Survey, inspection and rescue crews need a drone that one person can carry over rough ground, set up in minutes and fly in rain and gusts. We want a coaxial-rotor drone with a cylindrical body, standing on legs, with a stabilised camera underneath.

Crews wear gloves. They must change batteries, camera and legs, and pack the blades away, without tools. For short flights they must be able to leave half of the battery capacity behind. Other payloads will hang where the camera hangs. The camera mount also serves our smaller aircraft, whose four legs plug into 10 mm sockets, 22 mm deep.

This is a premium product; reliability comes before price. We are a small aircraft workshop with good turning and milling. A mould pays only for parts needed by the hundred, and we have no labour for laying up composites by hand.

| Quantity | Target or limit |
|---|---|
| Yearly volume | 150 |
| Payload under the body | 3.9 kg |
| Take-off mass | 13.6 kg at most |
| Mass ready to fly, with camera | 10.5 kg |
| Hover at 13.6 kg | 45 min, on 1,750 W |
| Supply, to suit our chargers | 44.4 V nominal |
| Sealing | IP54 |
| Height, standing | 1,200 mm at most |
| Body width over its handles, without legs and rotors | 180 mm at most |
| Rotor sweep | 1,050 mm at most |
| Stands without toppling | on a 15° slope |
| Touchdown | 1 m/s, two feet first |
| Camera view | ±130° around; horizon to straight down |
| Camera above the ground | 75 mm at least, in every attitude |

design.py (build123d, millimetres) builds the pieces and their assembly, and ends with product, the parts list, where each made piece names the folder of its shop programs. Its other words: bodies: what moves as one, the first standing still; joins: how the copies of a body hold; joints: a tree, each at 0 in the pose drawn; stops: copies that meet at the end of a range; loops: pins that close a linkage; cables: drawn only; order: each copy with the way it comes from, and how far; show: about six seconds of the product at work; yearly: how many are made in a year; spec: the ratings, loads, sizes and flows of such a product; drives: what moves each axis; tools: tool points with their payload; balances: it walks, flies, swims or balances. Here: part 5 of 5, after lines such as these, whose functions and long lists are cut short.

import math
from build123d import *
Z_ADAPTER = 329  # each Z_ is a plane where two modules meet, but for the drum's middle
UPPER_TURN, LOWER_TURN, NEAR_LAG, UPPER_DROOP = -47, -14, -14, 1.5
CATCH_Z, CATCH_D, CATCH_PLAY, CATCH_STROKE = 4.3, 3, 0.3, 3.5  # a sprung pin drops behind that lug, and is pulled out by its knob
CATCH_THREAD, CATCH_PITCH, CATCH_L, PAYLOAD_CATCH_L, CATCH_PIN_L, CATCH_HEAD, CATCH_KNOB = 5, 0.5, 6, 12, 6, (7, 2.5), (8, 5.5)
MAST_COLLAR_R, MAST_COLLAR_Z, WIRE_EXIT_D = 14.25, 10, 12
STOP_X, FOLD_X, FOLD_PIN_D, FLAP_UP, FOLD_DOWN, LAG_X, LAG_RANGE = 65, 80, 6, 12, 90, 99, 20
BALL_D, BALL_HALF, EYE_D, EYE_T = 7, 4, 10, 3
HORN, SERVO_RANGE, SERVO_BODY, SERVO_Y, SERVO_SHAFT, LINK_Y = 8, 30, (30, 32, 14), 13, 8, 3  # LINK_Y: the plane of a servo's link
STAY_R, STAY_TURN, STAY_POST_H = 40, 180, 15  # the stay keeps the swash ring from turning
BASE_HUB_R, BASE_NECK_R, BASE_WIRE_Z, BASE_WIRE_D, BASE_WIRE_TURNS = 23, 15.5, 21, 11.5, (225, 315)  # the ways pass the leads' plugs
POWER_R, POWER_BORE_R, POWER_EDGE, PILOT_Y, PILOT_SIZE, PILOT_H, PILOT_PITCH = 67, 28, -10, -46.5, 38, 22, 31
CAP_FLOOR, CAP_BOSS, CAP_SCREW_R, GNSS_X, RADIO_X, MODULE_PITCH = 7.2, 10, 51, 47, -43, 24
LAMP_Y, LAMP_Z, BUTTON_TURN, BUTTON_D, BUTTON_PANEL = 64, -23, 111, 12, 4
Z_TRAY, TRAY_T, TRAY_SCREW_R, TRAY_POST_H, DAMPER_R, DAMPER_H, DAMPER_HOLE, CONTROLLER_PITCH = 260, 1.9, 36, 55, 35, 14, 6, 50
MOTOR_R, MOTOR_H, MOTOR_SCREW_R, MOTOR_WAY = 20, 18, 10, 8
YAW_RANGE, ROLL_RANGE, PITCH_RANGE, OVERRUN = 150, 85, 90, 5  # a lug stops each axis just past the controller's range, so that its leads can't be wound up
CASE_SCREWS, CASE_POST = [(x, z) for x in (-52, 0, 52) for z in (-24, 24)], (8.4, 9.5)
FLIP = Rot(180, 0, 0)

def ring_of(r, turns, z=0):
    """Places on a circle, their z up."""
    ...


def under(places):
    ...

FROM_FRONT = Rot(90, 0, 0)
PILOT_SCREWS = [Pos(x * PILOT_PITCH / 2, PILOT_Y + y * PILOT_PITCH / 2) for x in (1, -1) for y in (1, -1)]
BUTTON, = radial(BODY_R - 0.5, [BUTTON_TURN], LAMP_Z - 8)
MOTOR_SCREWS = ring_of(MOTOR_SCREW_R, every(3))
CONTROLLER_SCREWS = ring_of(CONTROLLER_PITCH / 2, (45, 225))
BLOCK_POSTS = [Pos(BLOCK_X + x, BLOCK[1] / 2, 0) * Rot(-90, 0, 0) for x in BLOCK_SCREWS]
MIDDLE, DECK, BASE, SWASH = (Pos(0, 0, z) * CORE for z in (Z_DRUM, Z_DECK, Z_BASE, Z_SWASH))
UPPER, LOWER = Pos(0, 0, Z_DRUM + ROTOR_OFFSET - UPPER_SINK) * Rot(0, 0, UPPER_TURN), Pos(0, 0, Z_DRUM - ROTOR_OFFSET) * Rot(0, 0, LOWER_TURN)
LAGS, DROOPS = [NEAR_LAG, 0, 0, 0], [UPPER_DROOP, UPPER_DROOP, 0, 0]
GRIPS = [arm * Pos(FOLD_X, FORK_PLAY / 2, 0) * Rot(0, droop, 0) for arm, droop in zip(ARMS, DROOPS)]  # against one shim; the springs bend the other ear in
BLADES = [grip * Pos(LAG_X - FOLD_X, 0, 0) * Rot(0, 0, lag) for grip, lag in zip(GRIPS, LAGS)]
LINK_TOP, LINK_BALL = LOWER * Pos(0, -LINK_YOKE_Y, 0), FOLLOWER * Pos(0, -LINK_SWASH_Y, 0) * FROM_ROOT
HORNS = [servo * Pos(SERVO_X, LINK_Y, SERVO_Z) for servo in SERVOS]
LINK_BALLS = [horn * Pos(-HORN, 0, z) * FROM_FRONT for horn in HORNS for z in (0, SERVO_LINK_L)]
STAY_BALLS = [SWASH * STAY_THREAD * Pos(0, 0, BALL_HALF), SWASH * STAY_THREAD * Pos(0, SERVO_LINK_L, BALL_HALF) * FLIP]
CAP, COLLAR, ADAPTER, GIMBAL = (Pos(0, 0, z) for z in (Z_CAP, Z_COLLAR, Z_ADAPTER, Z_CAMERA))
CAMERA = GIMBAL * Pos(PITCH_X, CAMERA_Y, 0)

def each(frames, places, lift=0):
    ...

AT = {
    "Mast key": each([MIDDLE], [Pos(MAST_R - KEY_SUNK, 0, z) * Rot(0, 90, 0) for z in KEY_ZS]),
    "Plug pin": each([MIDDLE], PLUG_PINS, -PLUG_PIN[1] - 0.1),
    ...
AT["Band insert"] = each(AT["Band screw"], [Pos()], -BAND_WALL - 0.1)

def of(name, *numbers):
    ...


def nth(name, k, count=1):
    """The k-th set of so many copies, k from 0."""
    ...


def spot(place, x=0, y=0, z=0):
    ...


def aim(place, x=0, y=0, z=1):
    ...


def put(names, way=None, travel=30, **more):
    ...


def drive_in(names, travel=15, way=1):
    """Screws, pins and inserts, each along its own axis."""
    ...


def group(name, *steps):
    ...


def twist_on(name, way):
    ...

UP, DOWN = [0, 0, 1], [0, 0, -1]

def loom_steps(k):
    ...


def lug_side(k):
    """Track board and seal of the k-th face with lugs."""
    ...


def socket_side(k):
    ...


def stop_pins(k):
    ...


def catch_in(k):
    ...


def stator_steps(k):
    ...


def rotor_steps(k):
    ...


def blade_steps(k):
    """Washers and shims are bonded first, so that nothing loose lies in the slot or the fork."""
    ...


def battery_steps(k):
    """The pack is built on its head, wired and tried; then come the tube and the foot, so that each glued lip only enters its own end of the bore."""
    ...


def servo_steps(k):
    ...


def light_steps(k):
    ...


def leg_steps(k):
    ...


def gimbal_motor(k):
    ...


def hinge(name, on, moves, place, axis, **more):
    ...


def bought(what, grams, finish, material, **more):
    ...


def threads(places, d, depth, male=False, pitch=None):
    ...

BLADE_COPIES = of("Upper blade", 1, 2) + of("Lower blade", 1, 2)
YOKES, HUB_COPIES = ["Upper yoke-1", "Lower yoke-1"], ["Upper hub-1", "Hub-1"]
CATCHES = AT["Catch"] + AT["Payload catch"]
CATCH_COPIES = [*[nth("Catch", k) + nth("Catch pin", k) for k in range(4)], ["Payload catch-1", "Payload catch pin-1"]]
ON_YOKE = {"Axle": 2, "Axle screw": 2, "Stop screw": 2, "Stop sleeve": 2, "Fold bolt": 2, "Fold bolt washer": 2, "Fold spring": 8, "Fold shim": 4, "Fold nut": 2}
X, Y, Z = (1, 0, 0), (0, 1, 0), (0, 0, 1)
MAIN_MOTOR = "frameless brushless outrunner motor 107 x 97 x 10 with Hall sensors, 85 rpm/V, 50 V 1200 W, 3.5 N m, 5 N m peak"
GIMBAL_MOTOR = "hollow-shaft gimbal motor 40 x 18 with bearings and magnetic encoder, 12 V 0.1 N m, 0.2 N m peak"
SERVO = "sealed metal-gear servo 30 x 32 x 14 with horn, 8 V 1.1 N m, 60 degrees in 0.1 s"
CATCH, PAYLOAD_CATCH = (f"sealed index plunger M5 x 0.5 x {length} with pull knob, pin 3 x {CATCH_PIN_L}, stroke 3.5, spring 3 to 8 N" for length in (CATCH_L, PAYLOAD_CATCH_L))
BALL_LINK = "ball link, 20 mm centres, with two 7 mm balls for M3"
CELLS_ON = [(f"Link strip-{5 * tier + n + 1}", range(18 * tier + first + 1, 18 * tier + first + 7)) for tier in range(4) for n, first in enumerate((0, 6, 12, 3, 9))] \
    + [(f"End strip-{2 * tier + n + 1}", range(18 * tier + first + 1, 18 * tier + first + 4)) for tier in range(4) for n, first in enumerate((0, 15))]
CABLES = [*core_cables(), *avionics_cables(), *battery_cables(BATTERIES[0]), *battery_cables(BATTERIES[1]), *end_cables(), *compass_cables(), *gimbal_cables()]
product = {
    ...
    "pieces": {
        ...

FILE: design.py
        "Swash outer ring": bought("sealed ball bearing 6809, 45 x 58 x 7", 24, "steel", "steel"),
        # The ball is drawn in one with the two spacers that stand beside it
        "Pitch link ball": bought("spherical plain bearing 3 x 9 with spacers, 8 wide", 1.2, "steel", "steel"),
        "Pitch link race": bought("spherical plain bearing 3 x 9 with spacers, 8 wide", 0.7, "bronze", "bronze"),
        "Ball link": bought(BALL_LINK, 0.6, "black plastic", "PA6"),
        "Link ball": bought(BALL_LINK, 1.2, "steel", "steel"),
        **{name: bought(f"hexagon spacer M3 x {length}, female and 4 mm stud", grams, metal, metal, threads=threads([Pos(0, 0, length)], 3, 8) + threads([Pos()], 3, 4, male=True))
           for name, length, grams, metal in (("Stay post", STAY_POST_H, 2.5, "stainless steel"), ("Tray post", TRAY_POST_H, 3.8, "aluminium"))},
        **{name: bought(f"nylon cable bush with flange, for a {d} mm hole", 0.2, "black plastic", "PA6")
           for name, d in (("Mast bush", WIRE_EXIT_D), ("Gimbal bush", MOTOR_WAY))},
        **{name: bought(f"slit EPDM cable grommet for a {d:g} mm hole", grams, "black rubber", "rubber EPDM")
           for name, d, grams in (("Base bush", BASE_WIRE_D, 0.8), ("Camera grommet", MOTOR_WAY + 2, 0.2))},
        "Spigot bung": bought("EPDM sponge washer 5.5 x 24 x 8", 0.7, "black rubber", "foam"),
        "Plug pin": {"bought": "ISO2338 2x5"},
        "Bullet": bought("gold-plated bullet pin 3.5 mm with solder tail, 50 A", 0.8, "gold", "brass"),
        "Bullet socket": bought("gold-plated bullet socket 3.5 mm, 50 A", 1.1, "gold", "brass"),
        "Bus header": bought("gold-plated pin header 2 x 4, 2 mm pitch, 3 A", 0.3, "black plastic", "PA6"),
        "Bus socket": bought("crimp socket 2 x 4, 2 mm pitch, 3 A", 0.4, "black plastic", "PA6"),
        **{name: bought(f"XT60 {name.split()[1]}, 60 A", 3.4, "yellow plastic", "PA6") for name in ("Controller socket", "Controller plug")},
        "Plug pad": bought("double-sided foam mounting pad 12 x 8 x 6", 0.1, "black rubber", "foam"),
        **{name: bought(f"round four-pole {name.split()[1]}, 5.5 mm, keyed, 1 A", 0.6, "black plastic", "PA6") for name in ("Compass socket", "Compass plug")},
        "Compass": bought("three-axis compass module 22 x 16 x 7, CAN, 5 V 0.2 W", 4, "black plastic", "ABS"),
        "Mast key": bought("parallel key DIN 6885 A 3 x 3 x 6", 0.4, "steel", "steel"),
        "Stator": bought(MAIN_MOTOR, 230, "copper", "steel"),
        "Magnet ring": bought(MAIN_MOTOR, 115, "steel", "steel"),
        "Servo": bought(SERVO, 32, "black anodised aluminium", "aluminium"),
        "Horn": bought(SERVO, 3, "aluminium", "aluminium", threads=threads([Pos(-HORN, BALL_HALF, 0) * FROM_FRONT], 3, 4.5)),
        "Autopilot": bought("autopilot module 38 x 38 x 22 with damped inertial sensors and barometer, 5 V 2.5 W", 35, "#2a55a0 plastic", "aluminium",
                            threads=threads(under([Pos(0, -PILOT_Y) * place for place in PILOT_SCREWS]), 2.5, 5.5)),
        "Satellite receiver": bought("RTK satellite receiver with patch antenna, CAN, 5 V 1 W", 25, "black plastic", "ABS",
                                     threads=threads(under(ring_of(MODULE_PITCH / 2, (90, 270))), 2.5, 5.5)),
        "Radio": bought("2.4 GHz mesh radio module with antenna, CAN and 100BASE-T1 Ethernet, 5 V 5 W", 30, "aluminium", "aluminium", threads=threads(under(ring_of(MODULE_PITCH / 2, (90, 270))), 2.5, 5.5)),
        **{name: bought(what, grams, "stainless steel", "stainless steel", threads=threads([Pos()], CATCH_THREAD, length, male=True, pitch=CATCH_PITCH))
           for name, what, grams, length in (("Catch", CATCH, 1.4, CATCH_L), ("Payload catch", PAYLOAD_CATCH, 2.1, PAYLOAD_CATCH_L))},
        "Catch pin": bought(CATCH, 0.9, "black plastic", "stainless steel"),
        "Payload catch pin": bought(PAYLOAD_CATCH, 1.1, "black plastic", "stainless steel"),
        "Cell": bought("lithium-ion cell 21700, 3.7 V 5 Ah 45 A", 68, "#7f86c8 plastic", "steel"),
        "Power button": bought("sealed push button M12 x 0.75 with O-ring, 24 V 0.1 A", 4, "black plastic", "PA6", threads=threads([Pos()], BUTTON_D, 11, male=True)),
        "Button nut": bought("panel nut M12 x 0.75, 14 across flats", 1.2, "brass", "brass", threads=threads([Pos(0, 0, 2.5)], BUTTON_D, 2.5)),
        "Leg": bought("carbon fibre tube 30 x 28, cut to 620 and cross-drilled", 88, "#2b2c2e plastic", "carbon fibre"),
        "Damper": bought("gimbal damper ball 13 x 14 for 6 mm holes", 1.5, "black rubber", "silicone"),
        "Gimbal stator": bought(GIMBAL_MOTOR, 42, "black anodised aluminium", "aluminium", threads=threads(under(MOTOR_SCREWS), 2.5, 5)),
        "Gimbal rotor": bought(GIMBAL_MOTOR, 28, "black anodised aluminium", "aluminium", threads=threads(each([Pos(0, 0, MOTOR_H)], MOTOR_SCREWS), 2.5, 5)),
        "Gimbal controller": bought("three-axis gimbal controller with video encoder, 100BASE-T1 Ethernet and 12 V regulator, 18 to 60 V 6 W", 35, "black anodised aluminium", "aluminium"),
        "Zoom block": bought("zoom camera block with inertial sensor, 12 V 3 W", 160, "black plastic", "aluminium", threads=threads(BLOCK_POSTS, 2.5, 5)),
        "Trim weight": bought("self-adhesive steel balance weight 25 g, 19 x 30 x 5.6", 25, "zinc steel", "steel"),
        "Window": bought("optical window 44 x 2", 8, "clear", "glass"),
    },
    "bodies": {
        "frame": ["Mast-1"],
        "upper rotor": ["Bell-1", "Magnet ring-1", "Outer spacer-1", "Upper hub-1", "Upper yoke-1", *of("Main outer ring", 1, 2), *nth("Hub screw", 0, 6),
                        *[copy for name, count in ON_YOKE.items() for copy in nth(name, 0, count)]],
        "lower rotor": ["Bell-2", "Magnet ring-2", "Outer spacer-2", "Hub-1", *of("Main outer ring", 3, 4), *nth("Hub screw", 1, 6), *nth("Pitch outer ring", 0, 4)],
        "yoke": ["Lower yoke-1", "Link bush-1", "Link screw-6", *nth("Pitch inner ring", 0, 4), *[copy for name, count in ON_YOKE.items() for copy in nth(name, 1, count)]],
        **{f"grip {k + 1}": nth("Grip", k) + nth("Fold bush", k, 2) + nth("Blade bolt", k) + nth("Blade nut", k) for k in range(4)},
        **{f"blade {k + 1}": [name, *nth("Blade bush", k), *nth("Blade washer", k, 2)] for k, name in enumerate(BLADE_COPIES)},
        **{f"catch {k + 1}": [pin] for k, (_, pin) in enumerate(CATCH_COPIES)},
        "pitch link": ["Pitch link-1", "Pitch link race-1"],
        "swash": ["Swash ring-1", *of("Swash race", 1, 2), "Swash inner ring-1", *of("Link ball", 2, 4, 5), *of("Link screw", 2, 4, 7)],
        "stay": ["Ball link-3"],
        "follower": ["Follower ring-1", "Swash outer ring-1", "Pitch link ball-1", "Link screw-5"],
        **{f"horn {k + 1}": nth("Horn", k) + of("Link ball", 2 * k + 1) + of("Link screw", 2 * k + 1) for k in (0, 1)},
        **{f"servo link {k + 1}": nth("Ball link", k) for k in (0, 1)},
        "yaw arm": ["Yaw arm-1", "Yaw lid-1", *nth("Lid screw", 0, 2), "Motor cover-1", "Gimbal rotor-1", "Gimbal stator-2", *nth("Rotor screw", 0, 3), *nth("Stator screw", 1, 3)],
        "roll arm": ["Roll arm-1", "Roll lid-1", *nth("Lid screw", 1, 2), "Motor cover-2", "Gimbal rotor-2", "Gimbal stator-3", *nth("Rotor screw", 1, 3), *nth("Stator screw", 2, 3)],
        "camera": ["Camera case-1", "Camera cover-1", "Gimbal rotor-3", "Zoom block-1", "Trim weight-1", "Window-1", "Camera gasket-1", "Camera grommet-1",
                   *nth("Rotor screw", 2, 3), *nth("Case screw", 0, len(CASE_SCREWS)), *nth("Block washer", 0, 2), *nth("Block screw", 0, 2)],
    },
    "joins": [
        *[[f"{a}-{n}", f"{b}-{n}", "glue"] for a, b in (("Stator", "Stator plate"), ("Magnet ring", "Bell")) for n in (1, 2)],
        *[[f"Main outer ring-{n + 1}", f"Bell-{n // 2 + 1}", "glue"] for n in range(4)],
        *[[name, "Hub-1", "glue"] for name in nth("Pitch outer ring", 0, 4)],
        *[[f"Pitch inner ring-{n + 1}", f"Axle-{n // 2 + 3}", "glue"] for n in range(4)],
        *[[name, yoke_copy, "glue"] for k, yoke_copy in enumerate(YOKES) for name in nth("Fold shim", k, 4)],
        *[[f"Fold bush-{n + 1}", f"Grip-{n // 2 + 1}", "press"] for n in range(8)],
        *[[copy, name, "glue"] for k, name in enumerate(BLADE_COPIES) for copy in nth("Blade bush", k) + nth("Blade washer", k, 2)],
        ["Bulkhead-1", "Base plate-1", "glue"], ["Bulkhead gasket-1", "Bulkhead-1", "glue"], ["Hatch gasket-1", "Base plate-1", "glue"],
        ["Trim weight-1", "Camera case-1", "glue"], ["Window-1", "Camera case-1", "glue"], ["Camera gasket-1", "Camera cover-1", "glue"],
        *[[f"Battery tube-{n}", f"Battery {end}-{n}", "glue"] for n in (1, 2) for end in ("foot", "head")],
        *[[f"Cell insulator-{n + 1}", f"Cell-{n + 1}", "glue"] for n in range(len(AT["Cell"]))],
        *[[name, "Swash ring-1", "glue"] for name in ("Swash race-1", "Swash race-2", "Swash inner ring-1")],
        ["Swash outer ring-1", "Follower ring-1", "glue"], ["Pitch link race-1", "Pitch link-1", "glue"],
        # Silicone sets the bushes, fills them round their cables, and closes the mast's keyways
        *[[name, seat, "glue"] for piece, count, seat in (("Mast bush", 2, "Mast-1"), ("Base bush", 2, "Base plate-1"), ("Gimbal bush", 1, "Damper plate-1"), ("Camera grommet", 1, "Camera case-1"))
          for name in nth(piece, 0, count)],
        *[join for k, board in enumerate(("Track board-1", "Pin board-1")) for join in (
            *[[name, board, "solder"] for name in nth("Bullet", k, 4) + nth("Bus header", k)],
            *[[name, f"Mast plug-{k + 1}", "glue"] for name in nth("Bullet socket", k, 4) + nth("Bus socket", k)],
            [f"Plug pin-{k + 1}", "Mast-1", "press"], [f"Plug pad-{k + 1}", "Mast-1", "glue"], [f"Controller socket-{k + 1}", f"Plug pad-{k + 1}", "glue"],
            [f"Controller plug-{k + 1}", f"Controller socket-{k + 1}", "press"])],
        ["Compass-1", "Compass holder-1", "glue"], ["Compass holder-1", "Leg-1", "glue"], ["Spigot bung-1", "Leg spigot-1", "glue"], ["Compass socket-1", "Spigot bung-1", "glue"],
        # The inserts are knurled, and go in hot
        *[[name, seat, "press"] for seat, names in (("Shoulder-1", of("Shoulder insert", 1, 2)), ("Hatch-1", of("Shoulder insert", 3, 4)), ("Adapter-1", nth("Tray insert", 0, 4)))
          for name in names],
        *[[f"Band insert-{n + 1}", f"Battery {('foot', 'head')[n // 6 % 2]}-{n // 12 + 1}", "press"] for n in range(24)],
        *[[strip_copy, f"Cell-{n}", "weld"] for strip_copy, cells in CELLS_ON for n in cells],

        *[[pin, name, "press"] for k, name in enumerate(("Base plate-1", "Socket ring-1", "Socket ring-2", "Cap floor-1", "Payload ring-1")) for pin in nth("Stop pin", k, 2)],
        ["Lens-1", "Cap-1", "glue"], ["Lens-2", "Collar-1", "glue"], ["Thermistor-1", "Link strip-10", "glue"], ["Thermistor-2", "Link strip-20", "glue"],
        ["Motor cover-1", "Yaw arm-1", "glue"], ["Motor cover-2", "Roll arm-1", "glue"],  # self-adhesive: they peel off to reach the motors' screws
        *[[f"Foot-{n}", f"Leg-{n}", "glue"] for n in range(1, 5)],
        *[[f"Damper-{n}", name, "snap"] for n in range(1, 5) for name in ("Tray-1", "Damper plate-1")],
    ],
    "joints": [
        hinge("upper rotor", "frame", "upper rotor", UPPER, Z),
        hinge("lower rotor", "frame", "lower rotor", LOWER * FLIP, Z),
        *[hinge(f"servo {k + 1}", "frame", f"horn {k + 1}", HORNS[k], Y, range=[-SERVO_RANGE, SERVO_RANGE]) for k in (0, 1)],
        *[{**hinge(f"servo link {k + 1}", f"horn {k + 1}", f"servo link {k + 1}", LINK_BALLS[2 * k], Y), "type": "ball"} for k in (0, 1)],
        {**hinge("swash", "frame", "swash", SWASH, Z), "type": "ball"},
        {**hinge("stay", "frame", "stay", STAY_BALLS[1], Z), "type": "ball"},
        hinge("follower", "swash", "follower", SWASH, Z),
        hinge("feather", "lower rotor", "yoke", LOWER, X),
        hinge("pitch link", "yoke", "pitch link", LINK_TOP, X),
        *[hinge(f"fold {k + 1}", ("upper rotor", "yoke")[k // 2], f"grip {k + 1}", GRIPS[k], Y, range=[-FLAP_UP - droop, FOLD_DOWN - droop],
                holds_by=[f"Fold shim-{2 * k + 2 - k % 2}", f"Fold bush-{2 * k + 2}"]) for k, droop in enumerate(DROOPS)],
        *[hinge(f"lag {k + 1}", f"grip {k + 1}", f"blade {k + 1}", BLADES[k], Z, range=[-LAG_RANGE - lag, LAG_RANGE - lag], holds_by=[f"Blade washer-{2 * k + 1}", f"Grip-{k + 1}"])
          for k, lag in enumerate(LAGS)],
        *[{**hinge(f"catch {k + 1}", "frame", f"catch {k + 1}", place, Z, range=[0, CATCH_STROKE], holds_by=CATCH_COPIES[k]), "type": "slide"} for k, place in enumerate(CATCHES)],
        hinge("gimbal yaw", "frame", "yaw arm", GIMBAL, Z, range=[-YAW_RANGE, YAW_RANGE]),
        hinge("gimbal roll", "yaw arm", "roll arm", GIMBAL, X, range=[-ROLL_RANGE, ROLL_RANGE]),
        hinge("gimbal pitch", "roll arm", "camera", CAMERA, Y, range=[-PITCH_RANGE, PITCH_RANGE]),
    ],
    "loops": [
        *[{"between": [f"servo link {k + 1}", "swash"], "at": spot(LINK_BALLS[2 * k + 1]), "axis": aim(LINK_BALLS[2 * k + 1]), "type": "ball"} for k in (0, 1)],
        {"between": ["pitch link", "follower"], "at": spot(LINK_BALL), "axis": aim(LINK_BALL), "type": "ball"},
        {"between": ["stay", "swash"], "at": spot(STAY_BALLS[0]), "axis": UP, "type": "ball"},
    ],
    "stops": [stop for k in range(4) for stop in ({"joint": f"fold {k + 1}", "at": -FLAP_UP - DROOPS[k], "between": nth("Grip", k) + nth("Stop sleeve", k)},
                                                  {"joint": f"fold {k + 1}", "at": FOLD_DOWN - DROOPS[k], "between": nth("Grip", k) + [YOKES[k // 2]]},
                                                  *[{"joint": f"lag {k + 1}", "at": end - LAGS[k], "between": [BLADE_COPIES[k], YOKES[k // 2]]} for end in (-LAG_RANGE, LAG_RANGE)])]
    + [{"joint": f"catch {k + 1}", "at": end, "between": pair} for k, pair in enumerate(CATCH_COPIES) for end in (0, CATCH_STROKE)],
    "drives": [
        *[{"joint": name, "by": nth("Stator", k) + nth("Magnet ring", k), "rated": 3.5, "peak": 5, "speed": 19200} for k, name in enumerate(("upper rotor", "lower rotor"))],
        *[{"joint": f"servo {k + 1}", "by": nth("Servo", k) + nth("Horn", k), "rated": 0.5, "peak": 1.1, "speed": 600} for k in (0, 1)],
        *[{"joint": f"gimbal {name}", "by": gimbal_motor(k), "rated": 0.1, "peak": 0.2, "speed": 120} for k, name in enumerate(("yaw", "roll", "pitch"))],
    ],
    "tools": [{"on": "Payload ring-1", "at": [0, 0, Z_ADAPTER], "payload_kg": 3.9}],
    "cables": CABLES,
    "order": [
        put("Mast-1"), *drive_in(of("Mast bush", 1, 2)), *loom_steps(1), *loom_steps(0), put(of("Mast key", 1, 2), aim(MIDDLE, *X), 10),
        stator_steps(0), put("@stator 1", UP, 100), stator_steps(1), put("@stator 2", DOWN, 150), put(of("Controller plug", 1, 2), aim(MIDDLE, -1, 0, 0), 10),
        put("Drum-1", DOWN, 160), *drive_in(nth("Drum screw", 0, 8)), rotor_steps(0), put("@rotor 1", UP, 100), rotor_steps(1), put("@rotor 2", DOWN, 150),
        put("Upper sleeve-1", UP, 50), put("Mast key-3", aim(MIDDLE, *X), 10), put("Top deck-1", UP), put("Mast nut-1", UP), *lug_side(0), put("Lower sleeve-1", DOWN, 110),
        group("controls", put("Base plate-1"), *stop_pins(0), put("Stay post-1", UP), *servo_steps(1), *servo_steps(0),
              put("Bulkhead-1", UP), put("Bulkhead gasket-1", UP, 30), put("Hatch gasket-1", aim(BASE, 0, -1, 0)), *drive_in(of("Base bush", 1, 2), 9),
              group("avionics", put("Power board-1"), put("Autopilot insulator-1", UP), put("Autopilot-1", UP), *drive_in(nth("Autopilot screw", 0, 4))), put("@avionics", UP), *drive_in(nth("Board screw", 0, 4)),
              group("swashplate", put("Swash ring-1"), put("Swash race-1", UP), put("Swash ball-1", UP), put("Swash race-2", UP),
                    put(["Ball link-3", *of("Link ball", 5, 6)], DOWN, 10), *drive_in(["Link screw-7"]),
                    put(["Swash inner ring-1", "Swash outer ring-1"], UP), put("Follower ring-1", UP),
                    group("pitch link", put("Pitch link-1"), put(["Pitch link ball-1", "Pitch link race-1"], aim(LINK_BALL), 10)),
                    put("@pitch link", aim(LINK_BALL), 10), *drive_in(["Link screw-5"])),
              put("@swashplate", UP, 50), *drive_in(of("Link screw", 2, 4, 8))),
        put("@controls", DOWN, 90), put("Mast key-4", DOWN, 40), put("Mast nut-2", DOWN, 40), *socket_side(0),
        put("Link bush-1", aim(LINK_BALL), 10), *drive_in(["Link screw-6"]),
        *[step for k, (name, way) in enumerate((("Shoulder", 1), ("Hatch", -1)))
          for step in (group(name.lower(), put(f"{name}-1"), *drive_in(nth("Shoulder insert", k, 2))), put("@" + name.lower(), path=[[0, 0, 2], aim(BASE, 0, 90 * way, 0)]))],
        *drive_in(nth("Shoulder screw", 0, 4)),
        battery_steps(0), twist_on("battery 1", UP), catch_in(1), battery_steps(1), twist_on("battery 2", DOWN), catch_in(0),
        group("cap", put("Cap floor-1"), *stop_pins(3), put("Cap seal-1", UP, 15), *socket_side(3), put(["Satellite receiver-1", "Radio-1"], UP), *drive_in(nth("Module screw", 0, 4)),
              group("crown", put("Cap-1"), *light_steps(0)), put("@crown", UP, 40), *drive_in(nth("Cap screw", 0, 4))),
        twist_on("cap", UP), catch_in(3),
        group("landing gear", put("Collar-1"), put("Power button-1", aim(BUTTON), 20), put("Button nut-1", aim(BUTTON, z=-1), 15), *light_steps(1), *socket_side(4), put("Payload ring-1", DOWN),
              *drive_in(nth("Collar screw", 0, 6)), *stop_pins(4), *[step for k in range(4) for step in leg_steps(k)], *lug_side(3)),
        twist_on("landing gear", DOWN), catch_in(2),
        group("payload", put("Yaw arm-1"), put(gimbal_motor(0), UP), *drive_in(nth("Rotor screw", 0, 3)),
              group("damper plate", put("Damper plate-1"), *drive_in(["Yaw stop screw-1"]), put("Yaw stop nut-1", DOWN, 15)),
              group("mount", put("Tray-1"), put(nth("Damper", 0, 4), UP, 10), put("@damper plate", UP, 10)), put("@mount", UP, 40), *drive_in(nth("Stator screw", 0, 3)),
              put("Gimbal bush-1", UP), put("Gimbal controller-1", UP), *drive_in(nth("Gimbal controller screw", 0, 2)),
              *[put(nth("Gimbal controller nut", k), path=[[0, 0, -7], spot(place * place)]) for k, place in enumerate(CONTROLLER_SCREWS)],
              group("adapter", put("Adapter-1"), *drive_in(nth("Tray insert", 0, 4)), *drive_in(nth("Tray post", 0, 4))),
              put("@adapter", UP, 60), *drive_in(nth("Tray screw", 0, 4)),
              put(gimbal_motor(1), list(X)), *drive_in(nth("Stator screw", 1, 3), 20), put("Roll arm-1", list(X)), *drive_in(nth("Rotor screw", 1, 3)),
              put(gimbal_motor(2), list(Y)), *drive_in(nth("Stator screw", 2, 3), 20), put("Yaw lid-1", [-1, 0, 0]), put("Roll lid-1", list(Y), 60), *drive_in(nth("Lid screw", 0, 4), 10),
              group("case", put("Camera case-1"), put("Window-1", list(X), 10), put("Trim weight-1", path=[[6, 0, 0], [0, 40, 0]])),
              put("@case", list(Y), 70), *drive_in(nth("Rotor screw", 2, 3), 60), *drive_in(["Camera grommet-1"], 60),
              group("camera", put("Camera cover-1"), put("Camera gasket-1", [0, -1, 0], 10), put("Zoom block-1", [0, -1, 0]), *drive_in(nth("Block washer", 0, 2)),
                    *drive_in(nth("Block screw", 0, 2), 20)),
              put("@camera", list(Y), 60), *drive_in(nth("Case screw", 0, len(CASE_SCREWS))), put("Motor cover-1", [-1, 0, 0], 10), put("Motor cover-2", [0, -1, 0], 10), *lug_side(4)),
        twist_on("payload", DOWN), catch_in(4),
        *[step for k in range(4) for step in blade_steps(k)],
    ],
    "show": [
        {"move": {"upper rotor": 180, "lower rotor": 180, "servo 1": 0, "servo 2": 0, "lag 1": -NEAR_LAG}, "seconds": 1},
        {"move": {"upper rotor": 900, "lower rotor": 900, "servo 1": 28, "servo 2": 0, "gimbal yaw": -100, "gimbal pitch": 45}, "seconds": 1.5, "steady": True},
        {"move": {"upper rotor": 1620, "lower rotor": 1620, "servo 1": 0, "servo 2": -28, "gimbal yaw": 60, "gimbal roll": 35, "gimbal pitch": 85}, "seconds": 1.5, "steady": True},
        {"move": {"upper rotor": 2100 - UPPER_TURN, "lower rotor": 2160 + LOWER_TURN, "servo 1": 0, "servo 2": 0, "gimbal yaw": 0, "gimbal roll": 0, "gimbal pitch": 0}, "seconds": 1.2},
        {"move": {f"fold {k + 1}": FOLD_DOWN - droop for k, droop in enumerate(DROOPS)}, "seconds": 1.2},
    ],
    "spec": {"grams": 10500, "volts": 44.4, "watts": 1750, "ip": 54, "run_hours": 0.75,
             "loads": [{"on": BLADE_COPIES[k], "newtons": 3250, "way": aim(BLADES[k], *X), "at": spot(BLADES[k], 140)} for k in (1, 2)]},  # an upper blade's pull at 3200 rpm, and a quarter more
}
